Hand-over note: low chest of drawers for inn rooms

The customer furnishes Japanese-style inns. Guests sit on the floor and keep robes and tea things in the room. They want a low chest of drawers whose top also serves as a table. It should look like an old merchant's chest, red with black fittings, and visible joints are welcome. They expect to take 150 a year.

What it has to do:
- Stand in an alcove 950 mm wide and 510 mm deep, with its top no higher than 410 mm.
- At rest, have nothing more than 20 mm off the front of the case, because people kneel and walk past it.
- Keep three lots apart: folded robes, 700 x 350 mm, and two sets of tea things, 330 x 350 mm each. All three are 110 mm high.
- Carry 400 N spread over the top, 80 N of robes and 40 N in each tea set.
- Let any laden drawer open 250 mm with no more than 50 N.
- Take a pull of 150 N on any one handle.
- Lock the robes away. Staff lock up with one hand, without the key and with no more than 15 N. It must not lock by itself when shut, and only the key may open it. Locked, it holds against a 150 N pull.
- Weigh no more than 25 kg empty, as two people carry it upstairs.
- Keep working through humid summers, with room air up to 70 % relative humidity. The customer's present chests jam every August.

It would be made by a cabinet shop with a small metal shop of its own. Press tools and forging dies won't pay at this volume.

---

**Three lots under a 410 mm top**

Three full-width drawers, one above the other, are the obvious chest. Each needs 110 mm for its contents and about 9 mm for a floor, so 357 mm for three. Four 20 mm boards bring that to 437 mm before there is any base, so it is too tall. Three in a row need 700 + 2 x 330 = 1,360 mm of contents, so that is too wide. Two small drawers over one wide one fit both ways.

I make the case 850 wide, 445 deep and 365 high, with openings 143 high: two of 395 and one of 810. Inside, the small drawers are 373.5 wide and the wide one 788.5, all 395 long. The backs are 123 high.

**Wood that moves in August**

I build at 10 % moisture and allow for 14 %. Cedar then swells about 1 % across the grain and hardly at all along it. Over the case's depth that is more than 4 mm, so the grain runs round the case: along top, shelf and bottom, and upright in the sides and divider. All of them then grow together in depth, and the openings keep their height and width.

The case needs about 40 litres of solid wood, drawers included. In cedar at 0.38 kg/l that is 15 kg. Plywood adds 5 kg and iron about 1.4 kg, so about 21 kg. Oak at 0.7 would bring it to 34 kg. To meet 25 kg, oak would have to be a third thinner, about 13 mm, and a 7 mm housing would leave only 6 mm of it.

The top carries 400 N, and the shelf another 120 N of small drawers and contents. The divider makes the two boards bend together. Over 810 mm, with E at 7,000 MPa, 520 N on two 20 mm boards gives about 0.9 mm of sag, and creep may bring it to 1.3 mm. At the divider's housings only 16 mm is left: 520 x 810 / 8 over two boards is 1.4 MPa, which is little for cedar.

The drawers are 140 high. Swelling takes 1.4 mm and sag 1.3 mm, so I leave 3 mm above them. A neater 2 mm gap would jam. In width almost nothing swells, and 1.5 mm is enough.

**Sliding without runners**

Metal slides would run more lightly, but they take about 13 mm a side and show in an open drawer. I let the whole drawer bottom slide on the board beneath, both waxed. The worst case with a straight pull is the wide drawer, 250 mm out. It weighs about 40 N and holds 80 N. The overhang tips it forward, and so does the pull, 80 mm above the running face, so its tail presses up on the shelf with about 46 N. The running faces then carry 120 + 2 x 46 = 212 N, and at a friction of 0.2 that is 42 N. Bare wood at 0.4 would take over 80 N, so the wax is part of the design.

The bottoms are 9 mm plywood, since solid cedar would grow 4 mm from front to back. Fronts are 20 mm cedar, rebated for 10 mm sides. Each drawer stops against two blocks let in overhead, just behind its front. At the rear of the case, the swelling in depth would shift them. The drawer's back is low enough to pass under them.

The same blocks keep the drawer in the case, since a laden one that is drawn right out can drop on whoever kneels before it. Inside each drawer's back are two cedar catches, 65 x 20 x 10 mm. Upright, they stand 3 mm up behind the blocks, and 6 mm once the open drawer has tipped. Blocks 20 mm long would do for closing, but would let the drawer out 365 mm, with only 59 mm left in the case. At 100 mm they hold it at 285 mm, with 139 mm left. Their grain runs with the boards', so that they swell together.

I size each catch for 200 N. That acts at most 7 mm above the back's edge, and the rivet sits 20 mm below it: 200 x 7 / 20 = 70 N, or 1.5 MPa under an 8 mm rove. To free a drawer, staff empty it, reach in and turn both catches level. The rivets are tight enough to hold them there, and a loose catch falls upright, as its lower end is the longer.

**Handles that lie flat**

A fixed bow needs some 30 mm of finger room, which breaks the 20 mm limit. A hanging bail folds down. Lifted level, it leaves over 40 mm behind the grip. At rest it leans on a stud, and its outermost point is 14.4 mm off the case. The small drawers have one bail each and the wide one has two.

The bail swells to 12 mm at the grip and ends in 5.2 mm necks with beads. Dies don't pay, so it is sand cast in ductile iron, with round sections on one flat parting. Each neck hangs in an eye of folded steel strip. I design for 200 N a bail, 100 N an eye. The eye's legs pass through the front and are bent over on a wide washer, which keeps them from sinking into the cedar.

**A lock that needs no key to close**

A cam lock needs its key to lock, and a spring latch locks at every shutting. So a button on the front pushes a flat bolt up 10 mm into a strike under the shelf. Two spring leaves on the bolt run through a slot in the lock case. At the top of the stroke they spread and stand on the slot's edges, so the bolt can't be pushed back. It settles 0.8 mm and stands 6.2 mm into the strike. The key's outer prongs squeeze the leaves together, and its middle prong pushes the bolt down.

I size the lock for a 200 N pull. The bolt, 9 x 3.42 mm, stands out about 4.7 mm from its guide: 200 x 4.7 / 17.5 = 54 MPa. The four strike nails take 50 N each. The lock plate's tip laps 3 mm over the shelf's front, so the drawers stand 1 mm proud of the case and the plate never strikes the shelf itself.

**Making it**

- Boards are glued up, sawn and routed. The top joins the sides with five through fingers at each end, about 88 mm wide, chopped square.
- The divider is three upright boards glued edge to edge. Two rails under the bottom's edges make the base.
- The back is 6 mm plywood in rebates that hide its edges.
- Corner caps, straps and plates are 1.21 mm steel, laser cut, folded where needed, tumbled and blackened. They guard the edges and tie the joints. Wood edges are rounded to 2 mm, so that the 1.5 mm bends sit flat.
- Button, key post and key barrel are turned. The leaves are cut from hard strip and formed.
- Bought: bamboo pegs and pins, dome nails, studs, rivets, roves and washers.

**Order of assembly**

Stops and strike go on first. Bottom, with its rails, and shelf are glued into the left side, the right side closes on them, and divider and top follow. The clamped joints are drilled through and pegged, and the back is glued and nailed in. Drawers are glued, drilled and pinned in the same way. The outside is lacquered and the running faces are waxed. Then the case's ironwork is nailed on. The catches are riveted to the drawers' backs. The pulls go on the drawers, with the eyes squeezed shut on the bails and clinched inside. The lock is riveted through the wide front, and the drawers slide in with their catches level. Each is then drawn out about 250 mm, and its catches are turned upright.

**Check against the brief**

- Alcove and height: met. Over nail heads and hanging bails the chest is 854 wide, 461 deep and 367 high, against 950, 510 and 410.
- Front clear within 20 mm: met, 14.4 mm.
- Contents: met. The clinched eyes take 3.5 mm of the length and the catches 12 mm, which leaves 379 mm for 350. The widths are 788.5 mm for 700 and 373.5 mm for 330, and under the blocks there is 127 mm of height for 110.
- 400 N on top, 80 N and 40 N in the drawers: met by calculation. The top's sum is above. The wide drawer's 9 mm bottom, even if only its sides bore it, would see 80 x 788 / 8 over a width of 418 mm, or 1.4 MPa. The program lists a quarter more, 500, 100 and 50 N, as a margin for strength.
- Opening force: to be tested. With wax I expect about 42 N at 250 mm, and 47 N if the robes lie right against the front. The wide drawer must be drawn by both bails: by one alone it skews, and would take over 50 N. That stays open: the customer must be asked whether two hands will do, and hasn't answered yet. If not, the drawer needs metal slides, for which its width has room. The waxed faces need rewaxing now and then.
- 150 N on a handle: to be tested. I estimate that the eyes yield at about 250 N on a bail, which is the smallest margin in the pulls.
- Locking push: to be tested, estimated at 4 to 8 N.
- No self-locking: met. The leaves' friction holds the bolt down until it is pushed.
- Key only to open: to be tested. The key bends the leaves to an estimated 1,000 MPa, so they need a life test.
- 150 N on the locked drawer: to be tested. The bolt is ample, but only 5 mm of the front is left behind the lock case, and that floor takes the pull.
- 25 kg: met, about 21 kg.
- 150 a year: no piece needs press tools or forging dies. The shop's hours per chest are still to be worked out, with 600 bails a year to cast.
- Humid summers: not shown yet. Swelling and sag use 2.7 mm of 3 mm, and shelf and bottom take another 0.2 mm as they thicken. That leaves 0.1 mm for errors in making, so the gap must grow to 3.5 mm before release. With swelling and sag both at their worst, the lock plate's tip can touch the strap on the shelf's front, which would hold the wide drawer about 0.2 mm further out. The drawers must stand 1.3 mm proud to clear it.

I accept two more things. The gap above the drawers shows. The pegs are only 0.1 mm oversize in their holes, so they rely on glue as well.

I don't accept a third, that a laden drawer can be drawn right out and drop on whoever kneels before it. The catches prevent that, as long as staff turn them upright again after rewaxing. The model shows them level, as they are when the drawers go in. A jerk loads them harder than a steady pull, so they are to be tested with laden drawers.

design.py (build123d, millimetres) builds the pieces and their assembly, and ends with product, the parts list, where each made piece names the folder of its shop programs. Its other words: bodies: what moves as one, the first standing still; joins: how the copies of a body hold; joints: a tree, each at 0 in the pose drawn; holds_by: the pair that keeps a setting, or hand, or load; stops: copies that meet at the end of a range; order: each copy with the way it comes from, and how far; show: about six seconds of the product at work; set: formed after fitting; comes_out: pulls right out; slack: loose by nature, but captive; bends: pressed aside as the other moves; carries: the load of its use; yearly: how many are made in a year; spec: the ratings, loads, sizes and flows of such a product. Part 1 of 2:

FILE: design.py
"""Low three-drawer tansu: red-lacquered cedar, blackened iron fittings, a push-button lock."""
from math import acos, asin, atan, atan2, degrees, hypot, pi, radians, sin, sqrt, tan

from build123d import *


# Case: the grain runs round it. Wide boards are glued up from strips and drawn as one
WIDTH, DEPTH, HEIGHT = 850, 445, 365
BOARD, BASE, RAIL, EASE = 20, 39, 31, 2  # the bottom's edge laps over the rails
FINGER = 88  # five through fingers at each end of the top
BACK, REBATE = 6, 14  # plywood, let into top and sides
FIT, HOUSING, DIVIDER_HOUSING = 0.2, 7, 4
STAVES = 3  # the divider is three upright boards, glued and planed as a panel
CUTTER = 6.35  # hidden pockets keep its radius
PEG, PEG_LENGTH, PEG_HOLE = 5, 40, 4.9  # drilled through the clamped joint, glued and driven tight
FINGER_PEGS, BOARD_PEGS = (-110, -66, 66, 110), (-165, -55, 55, 165)
CASE = DEPTH - BACK
INSIDE = WIDTH - 2 * BOARD
HOUSED = INSIDE + 2 * HOUSING
OPENING = (HEIGHT - BASE - 2 * BOARD) / 2
BOTTOM_Z, SHELF_Z, TOP_Z = BASE - BOARD, BASE + OPENING, HEIGHT - BOARD
BACK_WIDE, BACK_HIGH = INSIDE + 2 * REBATE - FIT, TOP_Z + REBATE - FIT / 2

# Drawers: cedar at 10 % moisture, the sides quarter-sawn; all running faces are waxed
SIDE_PLAY, TOP_PLAY, FRONT_EASE = 1.5, 3, 3  # the play above takes a humid summer's swelling and the shelf's sag
PROUD = 1  # of the case, so that the lock plate's tip never strikes the shelf
LENGTH, WALL, FLOOR, LIP = 425, 10, 9, 7  # the floor is plywood
PIN, PIN_LENGTH, PIN_HOLE = 3, 25, 2.9  # drilled and driven like the pegs
CORNER_PINS, FLOOR_PINS, PIN_PITCH = (40, 80, 120), (60, 215, 370), 200
STOP, STOP_SUNK, STOP_INSET = (60, 100, 10), 3, 70  # let in overhead behind each front, where the case's swelling doesn't shift it; the rear end holds the catches
BACK_DROP = 8  # the drawer's back passes under the stops
TURN, TURN_EASE, TURN_UP, TURN_Z = (65, 20, 10), 5, 27, 112  # catches inside the drawer's back: upright, their short ends meet the stops
SMALL, WIDE = (INSIDE - BOARD) / 2 - SIDE_PLAY, INSIDE - SIDE_PLAY
FRONT = OPENING - TOP_PLAY
SMALL_X = (INSIDE + BOARD) / 4
STOP_SEAT, STOP_Y = (STOP[0] + CUTTER, STOP[1] + FIT), BOARD - PROUD + STOP[1] / 2
TOP_STOPS = [x + s * (SMALL / 2 - STOP_INSET) for x in (-SMALL_X, SMALL_X) for s in (-1, 1)]
SHELF_STOPS = [s * (WIDE / 2 - STOP_INSET) for s in (-1, 1)]

# Straps. A face is its bars (from, to, reach from the wood's edge) and its nails (along, from the edge).
SHEET, BEND, CORNER, SEAM = 1.21, 1.5, 3, 0.15  # 18 gauge
NAIL, NAIL_LENGTH, NAIL_HEAD, NAIL_DOME, NAIL_HOLE = 1.6, 16, 3.6, 0.8, 1.8  # each is piloted by hand through its fitting, in place
LEG, BAND, NARROW, STEM, BAR = 56, 16, 14, 13, 95
NAIL_LINE, NARROW_LINE = 11, 9
BAR_NAILS, STAGGERED, STEM_NAILS = (-41, -14, 14, 41), (-37, -10, 10, 37), [(0, 29), (0, 49)]
MIDDLE_RISE = 4.5  # above the shelf's lower edge, clear of the lock plate's tip
STRIP, STRIP_PITCH = 700, 48
FOOT, FOOT_HIGH, SHIN, LIFT = 54, 32, 73, 0.5
SHIN_NAILS, FOOT_NAILS = [(u, NARROW_LINE) for u in (51, 68)], [(u, v) for u in (9, 27) for v in (NARROW_LINE, 30, 49)]
CAP_BARS = [(-CORNER, LEG, BAND), (-CORNER, BAND, LEG)]
CAP_NAILS = [(9, 13), (28, 11), (47, 11), (10, 32), (10, 51)]  # staggered, so that they pass in the wood
CAP_FRONT_NAILS = [(v, u) for u, v in CAP_NAILS]
TOP_STRAP = (([(-BAR / 2, BAR / 2, BAND)], [(u, NAIL_LINE) for u in STAGGERED]),
             ([(-BAR / 2, BAR / 2, BAND), (-STEM / 2, STEM / 2, LEG)], [(u, NAIL_LINE) for u in BAR_NAILS] + STEM_NAILS))
MIDDLE_STRAP = [(-BAR / 2, BAR / 2, NARROW), (-STEM / 2, STEM / 2, FOOT)], [(u, NARROW / 2) for u in BAR_NAILS] + STEM_NAILS
SIDE_STRAP = (([(-BAR / 2, BAR / 2, NARROW), (-NARROW / 2, NARROW / 2, FOOT)], [(u, NARROW_LINE) for u in BAR_NAILS] + STEM_NAILS),
              ([(-BAR / 2, BAR / 2, BAND)], [(-28, NAIL_LINE), (28, NAIL_LINE)]))  # flange on the side
REAR_STRIP = (([(-STRIP / 2, STRIP / 2, BAND)], [(k * STRIP_PITCH, NAIL_LINE) for k in range(-7, 8)]),
              ([(-STRIP / 2, STRIP / 2, BAND)], [((2 * k + 0.5) * STRIP_PITCH, NAIL_LINE) for k in range(-3, 4)]))  # flange on the back
RIGHT_CORNER = (([(LIFT, SHIN, NARROW), (LIFT, FOOT_HIGH, FOOT)], SHIN_NAILS + FOOT_NAILS),
                ([(LIFT, SHIN, BAND)], [(44, NAIL_LINE), (61, NAIL_LINE)]))  # flange on the side
LEFT_CORNER = [([(-b, -a, reach) for a, b, reach in bars], [(-u, v) for u, v in nails]) for bars, nails in RIGHT_CORNER]

# Pulls
PULL_Z, WIDE_PULL_X, EYES = 80.5, 229, 74
PLATE, PLATE_END, PLATE_WAIST = 145, 20, 13
LOBES = PLATE - PLATE_END  # a nail in each
GRIP, DROP, NECK, BEAD, BEAD_LONG, BEAD_ROUND, BEAD_X = 12, 44.5, 5.2, 7.4, 4.5, 2, 32
SPAN, SHOULDER, SHOULDER_X, SHOULDER_DROP, SECTIONS = 103, 6.8, 40, 17.5, 32
EYE, EYE_WIDE, EYE_STRIP, EYE_BEND, EYE_SLOT = 6.2, 4, 1.52, 2.3, (4.4, 4.2)  # 16 gauge, for a pull of 200 N on the bail
EYE_HOLE, EYE_SPLIT, CLINCH = 5.2, 0.1, 9
EYE_OPEN = 7.6  # as formed: it passes the bead, and is then squeezed shut on the neck
WASHER, WASHER_HOLE, WASHER_THICK = 24, 8.4, 2  # DIN 9021 M8: keeps the clinched legs from sinking into the cedar
STUD, STUD_DROP = 7, 38.5
STAND = SHEET + (EYE / 2 + EYE_STRIP) * sqrt(2) - EYE_SLOT[1] / 2  # the eye's flare bears on the backplate
SAG = (EYE - NECK) / 2  # the neck lies in the bottom of the eye
STUD_REACH = hypot(STAND, STUD_DROP)  # the hanging bail leans on its stud
LEAN = degrees(acos((STUD_REACH**2 + DROP**2 - (GRIP + STUD)**2 / 4) / (2 * STUD_REACH * DROP)) - atan(STAND / STUD_DROP))

# Lock: heights from the plate's lower tip, depths from the drawer's face
LOCK_Z = 56
SCALLOPS = [(14, 8.5, -0.5), (34, 24, -4), (34, 56, -7.5), (26.5, 67, -2.5), (19, 71, -2.5),  # each arc's end and bulge
            (14, 73, 1), (10, 81, -1.5), (4.5, 86, -1.5), (0, 90, -0.5)]
LOCK_RIVETS, PIERCINGS, PIERCING = [(-23, 64), (23, 64), (-18, 16), (18, 16)], [(-28, 27), (28, 27)], 6
ROVE, ROVE_THICK = 8, 0.8  # the plate's rivets pass the front and are set on these
CHASING = [((-s * 4, 85), (s * 12.5, 74)) for s in (-1, 1)]
SCORE, SCORE_DEEP = 0.2, 0.3
KEYHOLE_AT, KEYHOLE, KEYWAY = (8.5, 51), 6.5, (2.4, 12)
RIVET, RIVET_HOLE, TAB_RIVET, BOSS_AT, BOSS, BOSS_LOBE = 2, 2.1, (-11, 51), (0, 74), (11, 9), 5
BUTTON_Z, KNOB, KNOB_HIGH, COLLAR, COLLAR_HIGH = 20, 10, 6, 14, 1.5
FLOWER, PETAL, PETALS, SLOT_TIP, SLOT_TIP_AT = 23, 5.2, 12, 3.3, (0, 33)
THROW, FLOWER_GAP, FLOWER_HOLE = 10, 0.5, 5.1
SHANK, TENON, TENON_HOLE, PEENED = 5, 4, 4.1, (5.6, 0.9)  # for a thumb's 100 N
BOLT, BOLT_THICK, BOLT_Y, BOLT_Z = 9, 3.42, 7, (14, 84)
TALON, BODY, BODY_TOP = 39.8, 13, 58  # the key bears on the talon, the floor of a notch in the bolt's wider body
BOLT_PLAY, END_PLAY, LEAF_PLAY, LEAD_IN = 0.5, 0.1, 1.5, 1
LOCK_CASE, LOCK_DEEP, LOCK_TOP, CASE_BEND = 28, 15, 83.5, 1
CASE_NECK, CASE_SHOULDER, RETURN_Z, TAB, TAB_RELIEF = 17, 60, 69, 6, (1.25, 0.7)
BOSS_SLOT = 3.7  # takes up the scatter of the four bends between the case's rivets
CATCH_Z, CATCH, OVERTRAVEL = 38.5, 6.4, 0.8  # the leaves' tips rise this far past the catch
LEAF, LEAF_THICK, LEAF_BEND, LEAF_FREE = 8, 0.46, 10, 10  # free, it splays by 10 degrees; the button takes 6 N
LEAF_ROOT, LEAF_KNEE, LEAF_RIVETS = 71, 51, (61, 68)
FLAT_HEAD = (3.8, 0.6)  # the leaves' rivets pass through the catch
POST, POST_COLLAR, POST_SEAT, POST_CHAMFER, POST_PEENED = 2.5, 5, 12.6, 0.4, (3, 0.6)
RECESSES, KEY_ROOM, DIMPLE = [(30, 34, 64), (20, 11, 92)], 25, 1  # width, from, to
STRIKE, STRIKE_SLOT, MORTISE = (32, 42), (12, 5), (17, 5.5, 11)
STRIKE_NAILS = [(x, y) for x in (-11, 11) for y in (24, 37)]  # their heads stand behind the drawer's front
STRIKE_Y = BOLT_Y - PROUD
BODY_X = (BOLT - BODY) / 2
LEAF_TIP = CATCH_Z + OVERTRAVEL - THROW
LEAF_GRIP = BOLT_THICK + 2 * LEAF_THICK
SPLAY = degrees(atan((CATCH - LEAF_GRIP) / 2 / (LEAF_KNEE - CATCH_Z + SHEET)))  # as the catch holds it

# Key, which lies in the left drawer
BARREL, BARREL_LENGTH, BORE, BORE_DEEP = 5.8, 42, 2.8, 14
KEY_SHEET, KEY_SLOT, BIT, BIT_ROOT, SPINE = 1.9, 2.1, 11.5, 2.1, 3.9  # the bit's seat has a floor, which keeps braze out of the bore
PRONG_GAP, DRIVER, DRIVER_LEAD = 5.5, 2.2, 0.5  # the middle prong runs between the leaves
BIT_END = POST_SEAT - 0.4  # the bit clears the plate only when the key is home
BOW, BOW_HOLE, BOW_SEAT = 18, 7, 5
KEY_ROLL = degrees(asin(BARREL / 2 / hypot(BIT, KEY_SHEET / 2)) - atan(KEY_SHEET / 2 / BIT))

LOW, NEAR = (Align.CENTER, Align.CENTER, Align.MIN), (Align.CENTER, Align.MIN, Align.MIN)
RISING = (Align.CENTER, Align.MIN)
FACING = Rot(90, 0, 0)  # lays a flat piece on the front
FOLD = Plane((0, BEND, 0), z_dir=(0, 1, 0))


# ---- Places

def on(normal, *point):
    """A place on a face, its z axis pointing out of the wood."""
    return Plane(point, z_dir=normal).location


def nailed(fitting):
    """The places of a folded fitting's nails."""
    (_, face), (_, flange) = fitting
    return [Pos(u, v, SHEET) for u, v in face] + [Pos(u, -SHEET, -v) * FACING for u, v in flange]


def drawer_pins(width):
    """A drawer's pins: place, the board that it passes (0, 1 the sides, 2 the bottom) and the one it enters (3 front, 4 back)."""
    ends, count = ((3, (LIP + BOARD) / 2), (4, LENGTH - WALL / 2)), round(width / PIN_PITCH)
    return ([(on((s, 0, 0), s * width / 2, y, z), side, end) for side, s in enumerate((-1, 1)) for end, y in ends for z in CORNER_PINS]
            + [(on((0, 0, -1), s * (width - WALL) / 2, y, 0), 2, side) for side, s in enumerate((-1, 1)) for y in FLOOR_PINS]
            + [(on((0, 0, -1), (k - (count - 1) / 2) * PIN_PITCH, y, 0), 2, end) for end, y in ends for k in range(count)])


TOP_AT, SHELF_AT, BOTTOM_AT = Pos(0, DEPTH / 2, TOP_Z), Pos(0, CASE / 2, SHELF_Z), Pos(0, CASE / 2, BOTTOM_Z)
SIDE_AT = {hand: Pos(0, DEPTH / 2) * Rot(0, 0, a) * Pos(INSIDE / 2, 0) for hand, a in ((-1, 180), (1, 0))}
SIDES = {"Left side-1": SIDE_AT[-1], "Right side-1": SIDE_AT[1]}
STAVES_AT = [Pos(0, k * CASE / STAVES, SHELF_Z + BOARD - DIVIDER_HOUSING) for k in range(STAVES)]
PEG_ROWS = [("Top-1", TOP_Z, FINGER_PEGS), ("Shelf-1", SHELF_Z, BOARD_PEGS), ("Bottom-1", BOTTOM_Z, BOARD_PEGS)]
PEGS = [(at * on((1, 0, 0), BOARD, y, z + BOARD / 2), side, board) for side, at in SIDES.items() for board, z, row in PEG_ROWS for y in row]
STOPS = [Pos(x, STOP_Y, z + STOP_SUNK - STOP[2]) for z, row in ((TOP_Z, TOP_STOPS), (SHELF_Z, SHELF_STOPS)) for x in row]
DRAWERS = [(Pos(x, -PROUD, z), width) for x, z, width in ((-SMALL_X, SHELF_Z + BOARD, SMALL), (SMALL_X, SHELF_Z + BOARD, SMALL), (0, BASE, WIDE))]
SMALL_AT, WIDE_AT = [at for at, _ in DRAWERS[:2]], DRAWERS[2][0]
DRAWER_SIDE_AT, DRAWER_BACK_AT, DRAWER_BOTTOM_AT = Pos(0, LIP, FLOOR), Pos(0, LENGTH - WALL, FLOOR), Pos(0, LIP)
CATCHES = [at * Pos(s * (width / 2 - STOP_INSET), LENGTH - WALL, TURN_Z) * FACING for at, width in DRAWERS for s in (-1, 1)]
PULLS = [at * Pos(x, 0, PULL_Z) for at, x in zip([*SMALL_AT, WIDE_AT, WIDE_AT], (0, 0, -WIDE_PULL_X, WIDE_PULL_X))]
PIVOTS = [pull * Pos(0, -STAND, -SAG) for pull in PULLS]
EYES_AT = [pull * Pos(s * EYES / 2, 0) for pull in PULLS for s in (-1, 1)]
PINS = [(at * place, d, first, second) for d, (at, width) in enumerate(DRAWERS) for place, first, second in drawer_pins(width)]
ROUND = Pos(0, DEPTH) * Rot(0, 0, 180)  # from the front to the rear
CAPS = [turn * Pos(s * WIDTH / 2, 0, HEIGHT) * Rot(0, 0, a) for turn in (Pos(), ROUND) for s, a in ((-1, 0), (1, 90))]
LEFT_EDGE, RIGHT_EDGE = (Plane((s * WIDTH / 2, 0, 0), x_dir=(0, 0, s), z_dir=(0, -1, 0)).location for s in (-1, 1))
LEFT_CORNERS, RIGHT_CORNERS = ([edge, ROUND * edge] for edge in (LEFT_EDGE, RIGHT_EDGE))  # each a front and a rear one
SIDE_STRAPS = [Pos(0, 0, SHELF_Z + BOARD / 2) * edge for edge in (LEFT_EDGE, RIGHT_EDGE)]
TOP_STRAP_AT, STRIP_AT = Pos(0, 0, HEIGHT), ROUND * Pos(0, 0, HEIGHT)
MIDDLE_AT = Pos(0, 0, SHELF_Z + MIDDLE_RISE) * FACING
LOCK_AT = WIDE_AT * Pos(0, 0, LOCK_Z) * FACING
BOLT_AT = LOCK_AT * Pos(0, 0, -BOLT_Y)
KEY_AT = SMALL_AT[0] * Pos(0, LENGTH / 3, FLOOR + BARREL / 2) * Rot(-KEY_ROLL, 0, 0)
BACK_NAILS = ([(x, z) for x in (-330, -110, 110, 330) for z in (BASE / 2, SHELF_Z + BOARD / 2)]
              + [(s * (INSIDE + REBATE) / 2, z) for s in (-1, 1) for z in (BASE + OPENING / 2, TOP_Z - OPENING / 2)])
NAILS = {"strike": [Pos(0, 0, SHELF_Z) * on((0, 0, -1), x, y, 0) for x, y in STRIKE_NAILS],
         "back": [on((0, 1, 0), x, DEPTH, z) for x, z in BACK_NAILS],
         **{f"backplate {n}": [pull * FACING * Pos(s * LOBES / 2, 0, SHEET) for s in (-1, 1)] for n, pull in enumerate(PULLS, 1)},
         "caps": [cap * nail for cap in CAPS for nail in nailed(((CAP_BARS, CAP_NAILS), (CAP_BARS, CAP_FRONT_NAILS)))
                  + [on((-1, 0, 0), -SHEET, u, -v) for u, v in CAP_NAILS]],
         "straps": [MIDDLE_AT * Pos(u, v, SHEET) for u, v in MIDDLE_STRAP[1]]
         + [at * nail for places, fitting in (([TOP_STRAP_AT], TOP_STRAP), ([STRIP_AT], REAR_STRIP), (SIDE_STRAPS, SIDE_STRAP),
                                              (LEFT_CORNERS, LEFT_CORNER), (RIGHT_CORNERS, RIGHT_CORNER)) for at in places for nail in nailed(fitting)]}
ALL_NAILS = sum(NAILS.values(), [])
STUDS = [pull * Pos(0, 0, -SAG - STUD_DROP) * FACING for pull in PULLS]


def drill(places, d, depth, board_at=Location()):
    """Drills the board that is being built, for the pegs at those places that enter it."""
    with Locations(*[board_at.inverse() * place for place in places]):
        Cylinder(d / 2, depth, align=(Align.CENTER, Align.CENTER, Align.MAX), mode=Mode.SUBTRACT)


def drill_pegs(board_at):
    drill([place for place, *_ in PEGS], PEG_HOLE, PEG_LENGTH, board_at)


def drill_pins(width, board_at=Location()):
    drill([place for place, *_ in drawer_pins(width)], PIN_HOLE, PIN_LENGTH, board_at)


# ---- Case

def seat_stops(row, depth):
    """Sinks the drawer stops' seats into the underside of the board that is being built."""
    with BuildSketch() as seats:
        with Locations(*[(x, STOP_Y - depth / 2) for x in row]):
            RectangleRounded(*STOP_SEAT, CUTTER / 2)
    extrude(seats.sketch, STOP_SUNK, mode=Mode.SUBTRACT)


def make_top():
    with BuildPart() as top:
        Box(WIDTH, DEPTH, BOARD, align=LOW)
        fillet(top.edges().group_by(Axis.Z)[-1], EASE)
        with GridLocations(WIDTH - BOARD, 2 * FINGER, 2, 2):
            Box(BOARD, FINGER + FIT, BOARD, align=LOW, mode=Mode.SUBTRACT)
        Box(BOARD + FIT, DEPTH, DIVIDER_HOUSING, align=LOW, mode=Mode.SUBTRACT)
        with BuildSketch(Pos(0, DEPTH / 2)):  # rebate for the back, stopped short of the ends
            RectangleRounded(BACK_WIDE + CUTTER, 2 * BACK, CUTTER / 2)
        extrude(amount=REBATE, mode=Mode.SUBTRACT)
        seat_stops(TOP_STOPS, DEPTH)
        drill_pegs(TOP_AT)
    return top.part


def make_side(hand):
    """hand: 1 for the right side, -1 for the left; the rear edge lies that way along y."""
    with BuildPart() as side:
        with BuildSketch(Plane.YZ):
            Rectangle(DEPTH, TOP_Z, align=RISING)
            with Locations((-FINGER, TOP_Z), (FINGER, TOP_Z)):
                Rectangle(FINGER, BOARD, align=RISING)
        extrude(amount=BOARD)
        outside = side.edges().group_by(Axis.X)[-1]
        fillet(outside.filter_by(Axis.Z).group_by(SortBy.LENGTH)[-1] + outside.group_by(Axis.Z)[-1], EASE)
        with BuildSketch(Plane.YZ):  # housings for bottom, shelf and rails
            with Locations((0, BOTTOM_Z + BOARD / 2), (0, SHELF_Z + BOARD / 2)):
                Rectangle(DEPTH, BOARD + FIT)
            with Locations((-hand * BACK / 2, 0)), GridLocations(CASE - BOARD, 0, 2, 1):
                Rectangle(BOARD + FIT, BASE, align=RISING)
        extrude(amount=HOUSING, mode=Mode.SUBTRACT)
        with BuildSketch(Plane.YZ):  # rebate for the back
            with Locations((hand * CASE / 2, 0)):
                Rectangle(BACK, TOP_Z, align=RISING)
        extrude(amount=REBATE, mode=Mode.SUBTRACT)
        drill_pegs(SIDE_AT[hand])
    return side.part


def make_shelf():
    with BuildPart() as shelf:
        Box(HOUSED, CASE, BOARD, align=LOW)
        with Locations((0, 0, BOARD - DIVIDER_HOUSING)):
            Box(BOARD + FIT, CASE, DIVIDER_HOUSING, align=LOW, mode=Mode.SUBTRACT)
        with BuildSketch(Pos(0, -CASE / 2)):  # the strike is let in flush
            RectangleRounded(STRIKE[0] + 2 * FIT, 2 * (STRIKE[1] + FIT), CUTTER / 2)
        extrude(amount=SHEET, mode=Mode.SUBTRACT)
        with BuildSketch(Pos(0, STRIKE_Y - CASE / 2)):
            SlotOverall(*MORTISE[:2])
        extrude(amount=MORTISE[2], mode=Mode.SUBTRACT)
        seat_stops(SHELF_STOPS, CASE)
        drill_pegs(SHELF_AT)
    return shelf.part


def make_bottom():
    with BuildPart() as bottom:
        Box(HOUSED, CASE, BOARD, align=LOW)
        with GridLocations(0, CASE - BOARD, 1, 2):  # rebates for the rails
            Box(HOUSED, BOARD, RAIL - BOTTOM_Z, align=LOW, mode=Mode.SUBTRACT)
        drill_pegs(BOTTOM_AT)
    return bottom.part


def make_rail():
    with BuildPart() as rail:
        Box(HOUSED, BOARD, RAIL, align=NEAR)
    return rail.part


def make_divider():
    with BuildPart() as divider:
        Box(BOARD, CASE / STAVES, OPENING + 2 * DIVIDER_HOUSING, align=NEAR)
    return divider.part


def make_back():
    with BuildPart() as back:
        Box(BACK_WIDE, BACK, BACK_HIGH, align=NEAR)
    return back.part


def make_stop():
    with BuildPart() as stop:
        Box(*STOP, align=LOW)
    return stop.part

# ---- Drawers: the origin is the middle of the front's lower edge

def drawer_front(width, pulls):
    with BuildPart() as front:
        Box(width, BOARD, FRONT, align=NEAR)
        fillet(front.edges().group_by(Axis.Y)[0], FRONT_EASE)
        with BuildSketch(Plane.XZ.offset(-BOARD)):  # rebates for sides and bottom
            Rectangle(width, FRONT, align=RISING)
            with Locations((0, FLOOR)):
                Rectangle(width - 2 * WALL, FRONT, align=RISING, mode=Mode.SUBTRACT)
        extrude(amount=BOARD - LIP, mode=Mode.SUBTRACT)
        with Locations(*[Pos(x + s * EYES / 2, 0, PULL_Z) * FACING for x in pulls for s in (-1, 1)]):
            Hole(EYE_HOLE / 2)
        drill_pins(width)
    return front.part


def make_small_front():
    return drawer_front(SMALL, [0])


def make_wide_front():
    with BuildPart() as front:
        add(drawer_front(WIDE, [-WIDE_PULL_X, WIDE_PULL_X]))
        with BuildSketch(Pos(0, 0, LOCK_Z) * FACING):  # room for the lock case, the bolt's tail and the key
            for wide, low, high in RECESSES:
                with Locations((0, low)):
                    RectangleRounded(wide, high - low, CUTTER / 2, align=RISING)
            with Locations(KEYHOLE_AT):
                Circle(KEY_ROOM / 2)
        extrude(amount=-LOCK_DEEP, mode=Mode.SUBTRACT)  # pared or shimmed until the case beds: this floor takes a pull on the locked drawer
        with Locations(Pos(0, 0, LOCK_Z) * FACING * Pos(KEYHOLE_AT)):  # for the key post's peened end
            Hole(CUTTER / 2, LOCK_DEEP + DIMPLE)
        with Locations(Pos(0, 0, LOCK_Z) * FACING), Locations(*LOCK_RIVETS):
            Hole(RIVET_HOLE / 2)
    return front.part

def make_drawer_side():
    with BuildPart() as side:
        Box(WALL, LENGTH - LIP, FRONT - FLOOR, align=NEAR)
        drill_pins(SMALL, Pos((SMALL - WALL) / 2, 0) * DRAWER_SIDE_AT)
    return side.part


def make_drawer_back(width):
    with BuildPart() as back:
        Box(width - 2 * WALL, WALL, FRONT - FLOOR - BACK_DROP, align=NEAR)
        with Locations(*[Pos(s * (width / 2 - STOP_INSET), 0, TURN_Z - FLOOR) * FACING for s in (-1, 1)]):  # for the catches' rivets
            Hole(RIVET_HOLE / 2)
        drill_pins(width, DRAWER_BACK_AT)
    return back.part


def make_drawer_bottom(width):
    with BuildPart() as bottom:
        Box(width, LENGTH - LIP, FLOOR, align=NEAR)
        drill_pins(width, DRAWER_BOTTOM_AT)
    return bottom.part


def make_catch():
    """Drawn level, as the drawer goes in. It is then turned upright on its rivet, with the short end up."""
    with BuildPart() as catch:
        with BuildSketch():
            with Locations((-TURN_UP, 0)):
                RectangleRounded(TURN[0], TURN[1], TURN_EASE, align=(Align.MIN, Align.CENTER))
            Circle(RIVET_HOLE / 2, mode=Mode.SUBTRACT)
        extrude(amount=TURN[2])
    return catch.part


# ---- Straps: the wood's edge is the x axis, the face lies on z = 0 and the flange hangs on y = 0

def strap(bars, nails, *folds):
    """One face of a fitting, cut off where it is folded."""
    with BuildSketch() as face:
        for start, end, reach in bars:
            with Locations((start, reach)):
                RectangleRounded(end - start, reach + CORNER * bool(folds), CORNER, align=(Align.MIN, Align.MAX))
        with Locations(*nails):
            Circle(NAIL_HOLE / 2, mode=Mode.SUBTRACT)
        for fold in folds:
            split(bisect_by=fold)
    return face.sketch


def flange(face, start, end):
    """A face that is folded down, with its bend."""
    with BuildPart() as wing:
        with BuildSketch(Plane((0, 0, 0), x_dir=(1, 0, 0), z_dir=(0, 1, 0))):
            add(face)
        extrude(amount=-SHEET)
        with BuildSketch(Plane.YZ.offset(start)):
            with Locations((BEND, -BEND)):
                Circle(BEND + SHEET)
                Circle(BEND, mode=Mode.SUBTRACT)
                Rectangle(BAND, BAND, align=(Align.MAX, Align.MIN), mode=Mode.INTERSECT)
        extrude(amount=end - start)
    return wing.part


def folded(face, wing):
    with BuildPart() as fitting:
        extrude(strap(*face, FOLD), SHEET, dir=(0, 0, 1))
        add(flange(strap(*wing, FOLD), *wing[0][0][:2]))
    return fitting.part


def make_top_strap():
    return folded(*TOP_STRAP)


def make_side_strap():
    return folded(*SIDE_STRAP)


def make_rear_strip():
    return folded(*REAR_STRIP)


def make_left_corner():
    return folded(*LEFT_CORNER)


def make_right_corner():
    return folded(*RIGHT_CORNER)


def make_middle_strap():
    with BuildPart() as tee:
        extrude(strap(*MIDDLE_STRAP), SHEET)
    return tee.part


def cap_faces():
    """The cap's top, front and side."""
    return [strap(CAP_BARS, nails, FOLD, Plane.YZ.offset(edge)) for nails, edge in ((CAP_NAILS, BEND), (CAP_FRONT_NAILS, SEAM), (CAP_NAILS, SEAM))]


def make_cap():
    top, front, side = cap_faces()
    with BuildPart() as cap:
        add(flange(side, BEND, LEG))
        mirror(about=Plane((0, 0, 0), z_dir=(1, -1, 0)), mode=Mode.REPLACE)
        extrude(top, SHEET, dir=(0, 0, 1))
        add(flange(front, BEND, LEG))
    return cap.part


# ---- Pulls

def make_backplate():
    x = LOBES / 2
    with BuildPart() as plate:
        with BuildSketch():
            with BuildLine():
                ThreePointArc((-x, PLATE_END / 2), (0, PLATE_WAIST / 2), (x, PLATE_END / 2))
                mirror(about=Plane.XZ)
                for s in (-1, 1):
                    ThreePointArc((s * x, PLATE_END / 2), (s * PLATE / 2, 0), (s * x, -PLATE_END / 2))
            make_face()
            with GridLocations(EYES, 0, 2, 1):
                Rectangle(*EYE_SLOT, mode=Mode.SUBTRACT)
            with GridLocations(LOBES, 0, 2, 1):
                Circle(NAIL_HOLE / 2, mode=Mode.SUBTRACT)
        extrude(amount=SHEET)
    return plate.part


def make_bail():
    """An oval loop that swells toward the grip; each inturned end has a neck, and a bead that is larger than the eye."""
    with BuildLine() as oval:
        EllipticalCenterArc((0, -SHOULDER_DROP), SPAN / 2, DROP - SHOULDER_DROP, start_angle=180, arc_size=180)
        for s, start in ((1, 0), (-1, 90)):
            EllipticalCenterArc((s * SHOULDER_X, -SHOULDER_DROP), SPAN / 2 - SHOULDER_X, SHOULDER_DROP, start_angle=start, arc_size=90)
    line = oval.wire()
    with BuildPart() as bail:
        for t in (k / SECTIONS for k in range(SECTIONS + 1)):
            with BuildSketch(Plane(line @ t, x_dir=(0, 0, 1), z_dir=line % t)):
                Circle((SHOULDER + (GRIP - SHOULDER) * sin(pi * t)) / 2)
        loft()
        for s in (-1, 1):
            with BuildSketch(Plane.YZ.offset(s * BEAD_X)):
                Circle(NECK / 2)
            extrude(amount=s * (SHOULDER_X - BEAD_X))
            with BuildSketch():
                with Locations((s * BEAD_X, 0)):
                    RectangleRounded(BEAD_LONG, BEAD, BEAD_ROUND)
                split(bisect_by=Plane.XZ)
            revolve(axis=Axis.X)
    return bail.part


EYE_R, EYE_LEG = (EYE + EYE_STRIP) / 2, (EYE_SPLIT + EYE_STRIP) / 2
EYE_THROAT, EYE_KNEE = EYE_R * sqrt(2) - EYE_LEG, STAND + BOARD + WASHER_THICK + EYE_STRIP / 2
OPEN_R = (EYE_OPEN + EYE_STRIP) / 2
OPEN_Y = (EYE_R - OPEN_R) * sqrt(2)  # the open eye stands further out on the same flare
EYE_BLANK = EYE_KNEE + CLINCH - (2 - pi / 2) * (EYE_BEND + EYE_STRIP / 2) - (OPEN_R - EYE_R) * (1 + 3 * pi / 4)


def make_eye_pin(clinched=True):
    """Strip folded round the bail's neck. Its legs pass the front and are bent back on a washer."""
    leg = [(EYE_KNEE, EYE_LEG), (EYE_KNEE, EYE_LEG + CLINCH)] if clinched else [(EYE_BLANK, EYE_LEG)]
    y, r = (0, EYE_R) if clinched else (OPEN_Y, OPEN_R)
    with BuildPart() as pin:
        with BuildSketch(Plane.YZ):
            with BuildLine():
                ring = CenterArc((y, 0), r, 180, -135)
                FilletPolyline(ring @ 1, (EYE_THROAT, EYE_LEG), *leg, radius=EYE_BEND + EYE_STRIP / 2)
            trace(line_width=EYE_STRIP)
            mirror(about=Plane.XZ)
        extrude(amount=EYE_WIDE / 2, both=True)
    return pin.part


# ---- Lock: flat pieces lie as seen from the front, on z = 0

def score(lines):
    """Chases lines into the upper face of the sheet that is being built."""
    with BuildSketch(Plane.XY.offset(SHEET)) as marks:
        for a, b in lines:
            run = Vector(b) - Vector(a)
            with Locations((Vector(a) + Vector(b)) / 2):
                Rectangle(run.length, SCORE, rotation=degrees(atan2(run.Y, run.X)))
    extrude(marks.sketch, -SCORE_DEEP, mode=Mode.SUBTRACT)


def make_lock_plate():
    with BuildPart() as plate:
        with BuildSketch():
            with BuildLine():
                at = (0, 0)
                for x, y, bulge in SCALLOPS:
                    at = SagittaArc(at, (x, y), bulge) @ 1
                mirror(about=Plane.YZ)
            make_face()
            for places, d in ((PIERCINGS, PIERCING), ([*LOCK_RIVETS, TAB_RIVET, BOSS_AT], RIVET_HOLE), ([KEYHOLE_AT], KEYHOLE)):
                with Locations(*places):
                    Circle(d / 2, mode=Mode.SUBTRACT)
            with Locations(KEYHOLE_AT):
                Rectangle(*KEYWAY, align=RISING, mode=Mode.SUBTRACT)
            with Locations((0, BUTTON_Z + THROW / 2)):  # its ends stop the bolt
                SlotOverall(THROW + SHANK + END_PLAY, SHANK + BOLT_PLAY, rotation=90, mode=Mode.SUBTRACT)
            with Locations(SLOT_TIP_AT):
                Circle(SLOT_TIP / 2, mode=Mode.SUBTRACT)
        extrude(amount=SHEET)
        score(CHASING)
    return plate.part


def make_boss():  # the quatrefoil rivet head is a washer under a plain rivet
    with BuildPart() as boss:
        with BuildSketch():
            SlotOverall(BOSS[0], BOSS_LOBE)
            SlotOverall(BOSS[1], BOSS_LOBE, rotation=90)
            Circle(RIVET_HOLE / 2, mode=Mode.SUBTRACT)
        extrude(amount=SHEET)
    return boss.part


VEINS = [[Vector(r, 0).rotate(Axis.Z, (k + 0.5) * 360 / PETALS) for r in (COLLAR / 2, (FLOWER - PETAL) / 2)] for k in range(PETALS)]


def make_flower():
    with BuildPart() as flower:
        with BuildSketch():
            Circle((FLOWER - PETAL) / 2)
            with PolarLocations((FLOWER - PETAL) / 2, PETALS):
                Circle(PETAL / 2)
            Circle(FLOWER_HOLE / 2, mode=Mode.SUBTRACT)
        extrude(amount=SHEET)
        score(VEINS)
    return flower.part


SHANK_LENGTH = 2 * SHEET + FLOWER_GAP + BOLT_Y - BOLT_THICK / 2


def tail(d, grip, head, peened):
    """A rivet's tail as (diameter, length) steps: peened over, or the plain stub of the same volume."""
    return [(d, grip), head] if peened else [(d, grip + head[1] * (head[0] / d)**2)]


def stepped(steps):
    """Adds round steps, from z = 0 downward, to the piece that is being built."""
    z = 0
    for d, length in steps:
        z -= length
        with Locations((0, 0, z)):
            Cylinder(d / 2, length, align=LOW)


def button_steps(peened):
    return [(SHANK, SHANK_LENGTH), *tail(TENON, BOLT_THICK, PEENED, peened)]


def make_button(peened=True):
    with BuildPart() as button:
        Cylinder(COLLAR / 2, COLLAR_HIGH, align=LOW)
        Cylinder(KNOB / 2, COLLAR_HIGH + KNOB_HIGH - KNOB / 2, align=LOW)
        with Locations((0, 0, COLLAR_HIGH + KNOB_HIGH - KNOB / 2)):
            Sphere(KNOB / 2, arc_size1=0, align=LOW)
        stepped(button_steps(peened))
    return button.part


def post_steps(peened):
    return [(POST_COLLAR, LOCK_DEEP - SHEET - POST_SEAT), *tail(RIVET, SHEET, POST_PEENED, peened)]


def make_key_post(peened=True):
    with BuildPart() as post:
        Cylinder(POST / 2, POST_SEAT, align=LOW)
        chamfer(post.edges().sort_by(Axis.Z)[-1], POST_CHAMFER)
        stepped(post_steps(peened))
    return post.part


def make_bolt():
    """The button throws it up; the key enters the notch in its edge and draws it down."""
    with BuildPart() as bolt:
        with BuildSketch():
            with Locations((0, BOLT_Z[0])):
                RectangleRounded(BOLT, BOLT_Z[1] - BOLT_Z[0], LEAD_IN, align=RISING)
            with Locations((BODY_X, BOLT_Z[0])):
                RectangleRounded(BODY, BODY_TOP - BOLT_Z[0], LEAD_IN, align=RISING)
            with BuildSketch(mode=Mode.SUBTRACT):  # the notch: the key's sweep while the bolt is up, down to the talon
                with Locations(Pos(KEYHOLE_AT) * Pos(0, OVERTRAVEL / 2 - THROW)):
                    Circle(KEY_ROOM / 2)
                split(bisect_by=Plane((0, TALON, 0), z_dir=(0, 1, 0)))
        extrude(amount=BOLT_THICK)
        with Locations(*[(0, y) for y in LEAF_RIVETS]):
            Hole(RIVET_HOLE / 2)
        with Locations((0, BUTTON_Z)):
            Hole(TENON_HOLE / 2)
    return bolt.part


LEAF_LINE = [(LEAF_ROOT, LEAF_THICK / 2), (LEAF_KNEE, LEAF_THICK / 2), (LEAF_TIP, LEAF_THICK / 2 + (LEAF_KNEE - LEAF_TIP) * tan(radians(SPLAY)))]


def make_leaf():
    """Drawn as the catch holds it. With the bolt up, its tip springs out and stands on the catch."""
    with BuildPart() as leaf:
        with BuildSketch(Plane.YZ):
            with BuildLine():
                FilletPolyline(*LEAF_LINE, radius=LEAF_BEND + LEAF_THICK / 2)
            trace(line_width=LEAF_THICK)
        extrude(amount=LEAF / 2, both=True)
        with Locations(*[(0, y) for y in LEAF_RIVETS]):
            Hole(RIVET_HOLE / 2)
    return leaf.part


GUIDE_SLOT, BODY_SLOT, LEAF_SLOT = (BOLT + BOLT_PLAY, BOLT_THICK + BOLT_PLAY), (BODY + BOLT_PLAY, BOLT_THICK + BOLT_PLAY), (LEAF + LEAF_PLAY, CATCH)
LEDGE = LOCK_CASE - TAB - TAB_RELIEF[0]
CASE_LINE = [(TAB_RIVET[1] + TAB / 2, -SHEET / 2), (CATCH_Z - SHEET / 2, -SHEET / 2), (CATCH_Z - SHEET / 2, SHEET / 2 - LOCK_DEEP),
             (LOCK_TOP - SHEET / 2, SHEET / 2 - LOCK_DEEP), (LOCK_TOP - SHEET / 2, -SHEET / 2), (RETURN_Z, -SHEET / 2)]


def make_lock_case():
    """A channel: its upper flange guides the bolt, its lower one is the leaves' catch."""
    with BuildPart() as case:
        with BuildSketch(Plane.YZ):
            with BuildLine():
                FilletPolyline(*CASE_LINE, radius=CASE_BEND + SHEET / 2)
            trace(line_width=SHEET)
        extrude(amount=LOCK_CASE / 2, both=True)
        with BuildSketch():  # only a tab stands up beside the bolt
            with Locations((TAB - LOCK_CASE / 2, 0)):
                Rectangle(LOCK_CASE, CASE_SHOULDER, align=Align.MIN)
        extrude(amount=-SHEET - CASE_BEND - TAB_RELIEF[1], mode=Mode.SUBTRACT)
        with BuildSketch():  # the catch runs on to the plate, so that the front leaf can't slip off it
            with Locations((LOCK_CASE / 2, CATCH_Z)):
                Rectangle(LEDGE, SHEET, align=Align.MAX)
        extrude(amount=-BOLT_Y)
        with BuildSketch(Pos(0, CASE_SHOULDER)):  # narrowed, to hide behind the plate's tip
            Rectangle(LOCK_CASE, LOCK_TOP, align=RISING)
            Rectangle(CASE_NECK, LOCK_TOP, align=RISING, mode=Mode.SUBTRACT)
        extrude(amount=-LOCK_DEEP, mode=Mode.SUBTRACT)
        for slot, x, y in ((GUIDE_SLOT, 0, LOCK_TOP), (BODY_SLOT, BODY_X, CATCH_Z), (LEAF_SLOT, 0, CATCH_Z)):
            with BuildSketch(Plane.XZ.offset(-y)):
                with Locations((x, -BOLT_Y)):
                    Rectangle(*slot)
            extrude(amount=y, mode=Mode.SUBTRACT)
        with BuildSketch(Pos(BOSS_AT)):
            SlotOverall(BOSS_SLOT, RIVET_HOLE, rotation=90)
        extrude(amount=-SHEET, mode=Mode.SUBTRACT)
        with Locations(TAB_RIVET):
            Hole(RIVET_HOLE / 2, BOLT_Y)
        with Locations(KEYHOLE_AT):
            Hole(RIVET_HOLE / 2)
    return case.part


def make_strike():
    with BuildPart() as strike:
        with BuildSketch():
            RectangleRounded(*STRIKE, CORNER, align=RISING)
            with Locations((0, STRIKE_Y)):
                Rectangle(*STRIKE_SLOT, mode=Mode.SUBTRACT)
            with Locations(*STRIKE_NAILS):
                Circle(NAIL_HOLE / 2, mode=Mode.SUBTRACT)
        extrude(amount=SHEET)
    return strike.part


# ---- Key: the barrel lies along x from its open end; bit and bow are silver-brazed into its slots

PRONG_X = POST_SEAT - BOLT_Y
SEAT_END = BIT_END - sqrt(KEY_SLOT**2 - KEY_SHEET**2) / 2  # the bit's corners butt against the seat's round end


def make_key_barrel():
    with BuildPart() as barrel:
        with BuildSketch(Plane.YZ):
            Circle(BARREL / 2)
        extrude(amount=BARREL_LENGTH)
        with Locations(Plane.YZ.reverse()):
            Hole(BORE / 2, BORE_DEEP)
        with BuildSketch(Plane.XZ.offset(-BIT_ROOT)):
            SlotCenterToCenter(2 * SEAT_END, KEY_SLOT)
        extrude(amount=-BARREL, mode=Mode.SUBTRACT)
        with BuildSketch(Plane.XZ):
            with Locations((BARREL_LENGTH, 0)):
                SlotCenterToCenter(2 * BOW_SEAT, KEY_SLOT)
        extrude(amount=BARREL, both=True, mode=Mode.SUBTRACT)
    return barrel.part


def make_key_bit():
    """Turned to the left, its outer prongs squeeze the leaves; then the middle one pushes the bolt down by its talon."""
    with BuildPart() as bit:
        with BuildSketch() as comb:
            with Locations((0, BIT_ROOT)):
                Rectangle(BIT_END, BIT - BIT_ROOT, align=Align.MIN)
            with Locations((PRONG_X, SPINE)):
                Rectangle(PRONG_GAP, BIT, align=RISING, mode=Mode.SUBTRACT)
                fillet(comb.vertices().group_by(Axis.Y)[-1], LEAD_IN)  # leads the leaves in
                Rectangle(DRIVER, BIT - SPINE, align=RISING)
            fillet(comb.vertices().group_by(Axis.Y)[-1].sort_by_distance((PRONG_X, BIT))[:2], DRIVER_LEAD)
        extrude(amount=KEY_SHEET / 2, both=True)
    return bit.part


def make_key_bow():
    with BuildPart() as bow:
        with BuildSketch():
            Circle(BOW / 2)
            Circle(BOW_HOLE / 2, mode=Mode.SUBTRACT)
        extrude(amount=KEY_SHEET / 2, both=True)
    return bow.part


# ---- Bought

def make_peg(d, length):
    with BuildPart() as peg:
        stepped([(d, length)])
        chamfer(peg.edges().sort_by(Axis.Z)[0], d / 3)
    return peg.part


def make_nail(head, dome):
    with BuildPart() as nail:
        with BuildSketch(Plane.XZ):
            with BuildLine():
                Polyline((head / 2, 0), (NAIL / 2, 0), (NAIL / 2, NAIL - NAIL_LENGTH), (0, -NAIL_LENGTH), (0, dome))
                TangentArc((0, dome), (head / 2, 0), tangent=(1, 0))
            make_face()
        revolve()
    return nail.part


def make_rivet(grip):
    with BuildPart() as rivet:
        with BuildSketch(Plane.XZ):
            with BuildLine():
                for z, s in ((0, 1), (-grip, -1)):
                    TangentArc((0, z + s * 0.6 * RIVET), (0.875 * RIVET, z), tangent=(1, 0))
                    Polyline((0.875 * RIVET, z), (RIVET / 2, z), (RIVET / 2, -grip / 2))
                Line((0, 0.6 * RIVET), (0, -grip - 0.6 * RIVET))
            make_face()
        revolve()
    return rivet.part


def make_flat_rivet(grip):
    with BuildPart() as rivet:
        stepped([FLAT_HEAD, (RIVET, grip), FLAT_HEAD])
    return rivet.part


def make_washer(d, hole, thick):
    with BuildPart() as washer:
        Cylinder(d / 2, thick, align=LOW)
        Hole(hole / 2)
    return washer.part


def copies(places, piece):
    return [place * piece for place in places]


if __name__ == "__main__":
    assembly = Compound(children=[
        TOP_AT * make_top(),  # Top-1
        SIDE_AT[-1] * make_side(-1),  # Left side-1
        SIDE_AT[1] * make_side(1),  # Right side-1
        SHELF_AT * make_shelf(),  # Shelf-1

        BOTTOM_AT * make_bottom(),  # Bottom-1
        Pos() * make_rail(),  # Front rail-1
        Pos(0, CASE - BOARD) * make_rail(),  # Rear rail-1
        STAVES_AT[0] * make_divider(),  # Divider front-1
        *copies(STAVES_AT[1:], make_divider()),  # Divider board
        Pos(0, CASE) * make_back(),  # Back-1
        *copies(STOPS, make_stop()),  # Drawer stop
        *copies([place for place, *_ in PEGS], make_peg(PEG, PEG_LENGTH)),  # Peg
        *copies(SMALL_AT, make_small_front()),  # Small front
        WIDE_AT * make_wide_front(),  # Wide front-1
        *copies([at * Pos(s * (width - WALL) / 2, 0) * DRAWER_SIDE_AT for at, width in DRAWERS for s in (-1, 1)], make_drawer_side()),  # Drawer side
        *copies([at * DRAWER_BACK_AT for at in SMALL_AT], make_drawer_back(SMALL)),  # Small drawer back
        WIDE_AT * DRAWER_BACK_AT * make_drawer_back(WIDE),  # Wide drawer back-1
        *copies([at * DRAWER_BOTTOM_AT for at in SMALL_AT], make_drawer_bottom(SMALL)),  # Small drawer bottom
        WIDE_AT * DRAWER_BOTTOM_AT * make_drawer_bottom(WIDE),  # Wide drawer bottom-1
        *copies([place for place, *_ in PINS], make_peg(PIN, PIN_LENGTH)),  # Pin
        *copies(CATCHES, make_catch()),  # Drawer catch
        *copies([at * Pos(0, 0, TURN[2] + ROVE_THICK) for at in CATCHES], make_rivet(TURN[2] + WALL + 2 * ROVE_THICK)),  # Catch rivet

        *copies(CAPS, make_cap()),  # Corner cap
        TOP_STRAP_AT * make_top_strap(),  # Top strap-1
        MIDDLE_AT * make_middle_strap(),  # Middle strap-1
        *copies(SIDE_STRAPS, make_side_strap()),  # Side strap
        STRIP_AT * make_rear_strip(),  # Rear strip-1
        *copies(LEFT_CORNERS, make_left_corner()),  # Left base corner
        *copies(RIGHT_CORNERS, make_right_corner()),  # Right base corner
        *copies([pull * FACING for pull in PULLS], make_backplate()),  # Backplate
        *copies([pivot * Rot(90 - LEAN, 0, 0) for pivot in PIVOTS], make_bail()),  # Bail
        *copies([eye * Pos(0, -STAND) for eye in EYES_AT], make_eye_pin()),  # Eye pin
        *copies([eye * Pos(0, BOARD + WASHER_THICK) * FACING for eye in EYES_AT], make_washer(WASHER, WASHER_HOLE, WASHER_THICK)),  # Washer
        *copies(STUDS, make_nail(STUD, STUD / 2)),  # Striker stud
        LOCK_AT * make_lock_plate(),  # Lock plate-1
        *copies([LOCK_AT * Pos(x, y, SHEET) for x, y in LOCK_RIVETS], make_rivet(SHEET + BOARD + ROVE_THICK)),  # Lock rivet
        *copies([LOCK_AT * Pos(x, y, -BOARD - ROVE_THICK) for x, y in LOCK_RIVETS] + [at * Pos(0, 0, z) for at in CATCHES for z in (TURN[2], -WALL - ROVE_THICK)], make_washer(ROVE, RIVET_HOLE, ROVE_THICK)),  # Rove
        LOCK_AT * make_lock_case(),  # Lock case-1
        LOCK_AT * Pos(*BOSS_AT, SHEET) * make_boss(),  # Boss-1
        LOCK_AT * Pos(*BOSS_AT, 2 * SHEET) * make_rivet(3 * SHEET),  # Boss rivet-1
        LOCK_AT * Pos(*TAB_RIVET, SHEET) * make_rivet(2 * SHEET),  # Tab rivet-1
        LOCK_AT * Pos(*KEYHOLE_AT, -POST_SEAT) * make_key_post(),  # Key post-1
        BOLT_AT * Pos(0, 0, -BOLT_THICK / 2) * make_bolt(),  # Bolt-1
        *copies([BOLT_AT * Rot(0, a, 0) * Pos(0, 0, BOLT_THICK / 2) for a in (0, 180)], make_leaf()),  # Spring leaf
        *copies([BOLT_AT * Pos(0, y, LEAF_GRIP / 2 + FLAT_HEAD[1]) for y in LEAF_RIVETS], make_flat_rivet(LEAF_GRIP)),  # Leaf rivet
        LOCK_AT * Pos(0, BUTTON_Z, SHEET + FLOWER_GAP) * make_flower(),  # Flower-1
        LOCK_AT * Pos(0, BUTTON_Z, 2 * SHEET + FLOWER_GAP) * make_button(),  # Button-1
        Pos(0, 0, SHELF_Z) * make_strike(),  # Strike-1
        KEY_AT * make_key_barrel(),  # Key barrel-1
        KEY_AT * make_key_bit(),  # Key bit-1
        KEY_AT * Pos(BARREL_LENGTH - BOW_SEAT + BOW / 2, 0) * make_key_bow(),  # Key bow-1
        *copies(ALL_NAILS, make_nail(NAIL_HEAD, NAIL_DOME)),  # Nail
    ])


# ---- Product

def named(piece, first, last):
    return [f"{piece}-{n}" for n in range(first, last + 1)]


def put(way, travel, *names):
    return {"put": list(names), "from": list(way), "travel": travel}


def driven(pairs):
    """Steps that drive nails or pegs, given as (name, place): one for each direction."""
    ways = {}
    for name, place in pairs:
        ways.setdefault(tuple(round(v) for v in Plane(place).z_dir), []).append(name)
    return [put(way, PEG_LENGTH + 5, *names) for way, names in ways.items()]


LEFT, RIGHT, FORE, AFT, UP, DOWN = (-1, 0, 0), (1, 0, 0), (0, -1, 0), (0, 1, 0), (0, 0, 1), (0, 0, -1)
NUMBERS = iter(range(1, 1000))
NAILED = {job: [(f"Nail-{next(NUMBERS)}", place) for place in places] for job, places in NAILS.items()}
BOXES = [[*named("Drawer side", 2 * d + 1, 2 * d + 2), f"{size} drawer bottom-{n}", f"{size} front-{n}", f"{size} drawer back-{n}"]
         for d, (size, n) in enumerate((("Small", 1), ("Small", 2), ("Wide", 1)))]
PINNED = [[(f"Pin-{n}", pin[0]) for n, pin in enumerate(PINS, 1) if pin[1] == d] for d in range(3)]
DRAWER_NAMES, DRAWER_PULLS = ["left drawer", "right drawer", "wide drawer"], [[1], [2], [3, 4]]
DIVIDER = ["Divider front-1", *named("Divider board", 1, STAVES - 1)]
DRIVEN = "glue", "press"  # pegs and pins are dipped in glue and driven tight
KEY = ["Key barrel-1", "Key bit-1", "Key bow-1"]
LOCK = ["Lock plate-1", "Lock case-1", "Boss-1", "Boss rivet-1", "Tab rivet-1", "Key post-1", *named("Lock rivet", 1, 4), *named("Rove", 1, 4)]
LOCK_STEPS = [
    {"group": "button", "steps": [{"put": ["Button-1"]}, put(AFT, 20, "Flower-1")]},
    {"group": "sprung bolt", "steps": [
        {"put": ["Bolt-1"]}, put(FORE, 10, "Spring leaf-1"), put(AFT, 10, "Spring leaf-2"), put(FORE, 15, "Leaf rivet-1", "Leaf rivet-2")]},
    {"group": "lock", "steps": [  # the case is riveted on while it is empty, over a bar anvil from its open side
        {"put": ["Lock case-1"]}, put(FORE, 20, "Key post-1"), put(FORE, 10, "Lock plate-1"), put(FORE, 10, "Boss-1"),
        put(FORE, 15, "Boss rivet-1", "Tab rivet-1"), put(DOWN, 90, "@sprung bolt"), put(FORE, 20, "@button")]}]
KEY_STEPS = [{"group": "key", "steps": [{"put": ["Key barrel-1"]}, put(LEFT, 15, "Key bit-1"), put(RIGHT, 15, "Key bow-1")]}]


def eyes(n):
    return named("Eye pin", 2 * n - 1, 2 * n)


def washers(n):
    return named("Washer", 2 * n - 1, 2 * n)


def catches(d):
    """A drawer's catches, their roves (in front and behind by turns) and their rivets."""
    return named("Drawer catch", 2 * d + 1, 2 * d + 2), named("Rove", 4 * d + 5, 4 * d + 8), named("Catch rivet", 2 * d + 1, 2 * d + 2)


def drawer_steps(d):
    left, right, bottom, front, back = BOXES[d]
    before = [{"group": f"pull {n}", "steps": [{"put": [f"Bail-{n}"]}, *[{"put": [eye], "path": [[0, -OPEN_Y, -SAG], [way, 0, 0]]} for eye, way in zip(eyes(n), (15, -15))]]}
              for n in DRAWER_PULLS[d]]
    steps = [{"put": [front]}, put(LEFT, 20, left), put(AFT, 20, back), put(RIGHT, 20, right), put(DOWN, 20, bottom), *driven(PINNED[d])]
    turned, roves, rivets = catches(d)
    steps += [put(FORE, 10, *turned), put(FORE, 10, *roves[::2]), put(AFT, 10, *roves[1::2]), put(FORE, 30, *rivets)]
    for n in DRAWER_PULLS[d]:
        steps += [put(FORE, 20, f"Striker stud-{n}"), put(FORE, 10, f"Backplate-{n}"), *driven(NAILED[f"backplate {n}"]),
                  put(AFT, 10, *washers(n)), put(FORE, 45, f"@pull {n}")]
    if d == 0:
        before, steps = before + KEY_STEPS, steps + [put(UP, FRONT, "@key")]
    if d == 2:
        before, steps = before + LOCK_STEPS, steps + [put(FORE, 25, "@lock"), put(AFT, 10, *named("Rove", 1, 4)), put(FORE, 30, *named("Lock rivet", 1, 4))]
    return [*before, {"group": DRAWER_NAMES[d], "steps": steps}, put(FORE, DEPTH, "@" + DRAWER_NAMES[d])]


def pieces(material, finish, *names, **more):
    return {name: {"folder": name.lower().replace(" ", "_"), "material": material, "finish": finish, **more} for name in names}


RED = "#cc4218 paint"
IRON, BARE, WAX = "blackened steel", "#d2a36f cedar wood", "#d2a36f waxed cedar wood"
product = {
    "name": "Three-drawer tansu chest",
    "yearly": 150,
    "pieces": {
        **pieces("cedar", RED, "Top", "Left side", "Right side", "Shelf", "Bottom", "Front rail", "Divider front", "Small front", "Wide front"),
        **pieces("cedar", BARE, "Rear rail", folder="front_rail"),
        **pieces("cedar", WAX, "Divider board", folder="divider_front"),
        **pieces("plywood", RED, "Back"),
        **pieces("cedar", BARE, "Drawer stop", "Drawer catch", "Small drawer back", "Wide drawer back"),
        **pieces("cedar", WAX, "Drawer side"),
        **pieces("plywood", WAX, "Small drawer bottom", "Wide drawer bottom"),  # cedar-faced
        **pieces("steel DC01", IRON, "Corner cap", "Top strap", "Middle strap", "Side strap", "Rear strip", "Left base corner", "Right base corner",
                 "Backplate", "Lock plate", "Boss", "Flower"),
        **pieces("mild steel S235", IRON, "Lock case", "Strike", "Key barrel"),
        **pieces("structural steel S355", IRON, "Bolt", "Key bit", "Key bow"),
        **pieces("structural steel S355", IRON, "Eye pin", "Button", "Key post", set=True),
        **pieces("ductile iron", IRON, "Bail"),
        **pieces("spring steel", IRON, "Spring leaf", flexible=True),
        "Peg": {"bought": f"pointed bamboo peg {PEG}x{PEG_LENGTH}", "material": "bamboo", "finish": RED},
        "Pin": {"bought": f"pointed bamboo peg {PIN}x{PIN_LENGTH}", "material": "bamboo", "finish": "bamboo"},
        "Nail": {"bought": f"dome-head nail {NAIL}x{NAIL_LENGTH}", "material": "steel", "finish": IRON},
        "Striker stud": {"bought": f"upholstery nail {NAIL}x{NAIL_LENGTH}, head {STUD}", "material": "steel", "finish": "#8a3018 paint"},
        "Boss rivet": {"bought": f"RIVET {RIVET}x{3 * SHEET:.2f}", "finish": IRON},
        "Tab rivet": {"bought": f"RIVET {RIVET}x{2 * SHEET:.2f}", "finish": IRON},
        "Lock rivet": {"bought": f"RIVET {RIVET}x{SHEET + BOARD + ROVE_THICK:.2f}", "finish": IRON},
        "Catch rivet": {"bought": f"RIVET {RIVET}x{TURN[2] + WALL + 2 * ROVE_THICK:.2f}", "finish": IRON},
        "Rove": {"bought": f"rivet washer {RIVET_HOLE}x{ROVE}x{ROVE_THICK}", "material": "steel", "finish": IRON},
        "Leaf rivet": {"bought": f"flat-head rivet {RIVET}x6", "material": "steel", "finish": IRON, "set": True},
        "Washer": {"bought": "DIN 9021 M8 washer", "material": "steel", "finish": IRON}},
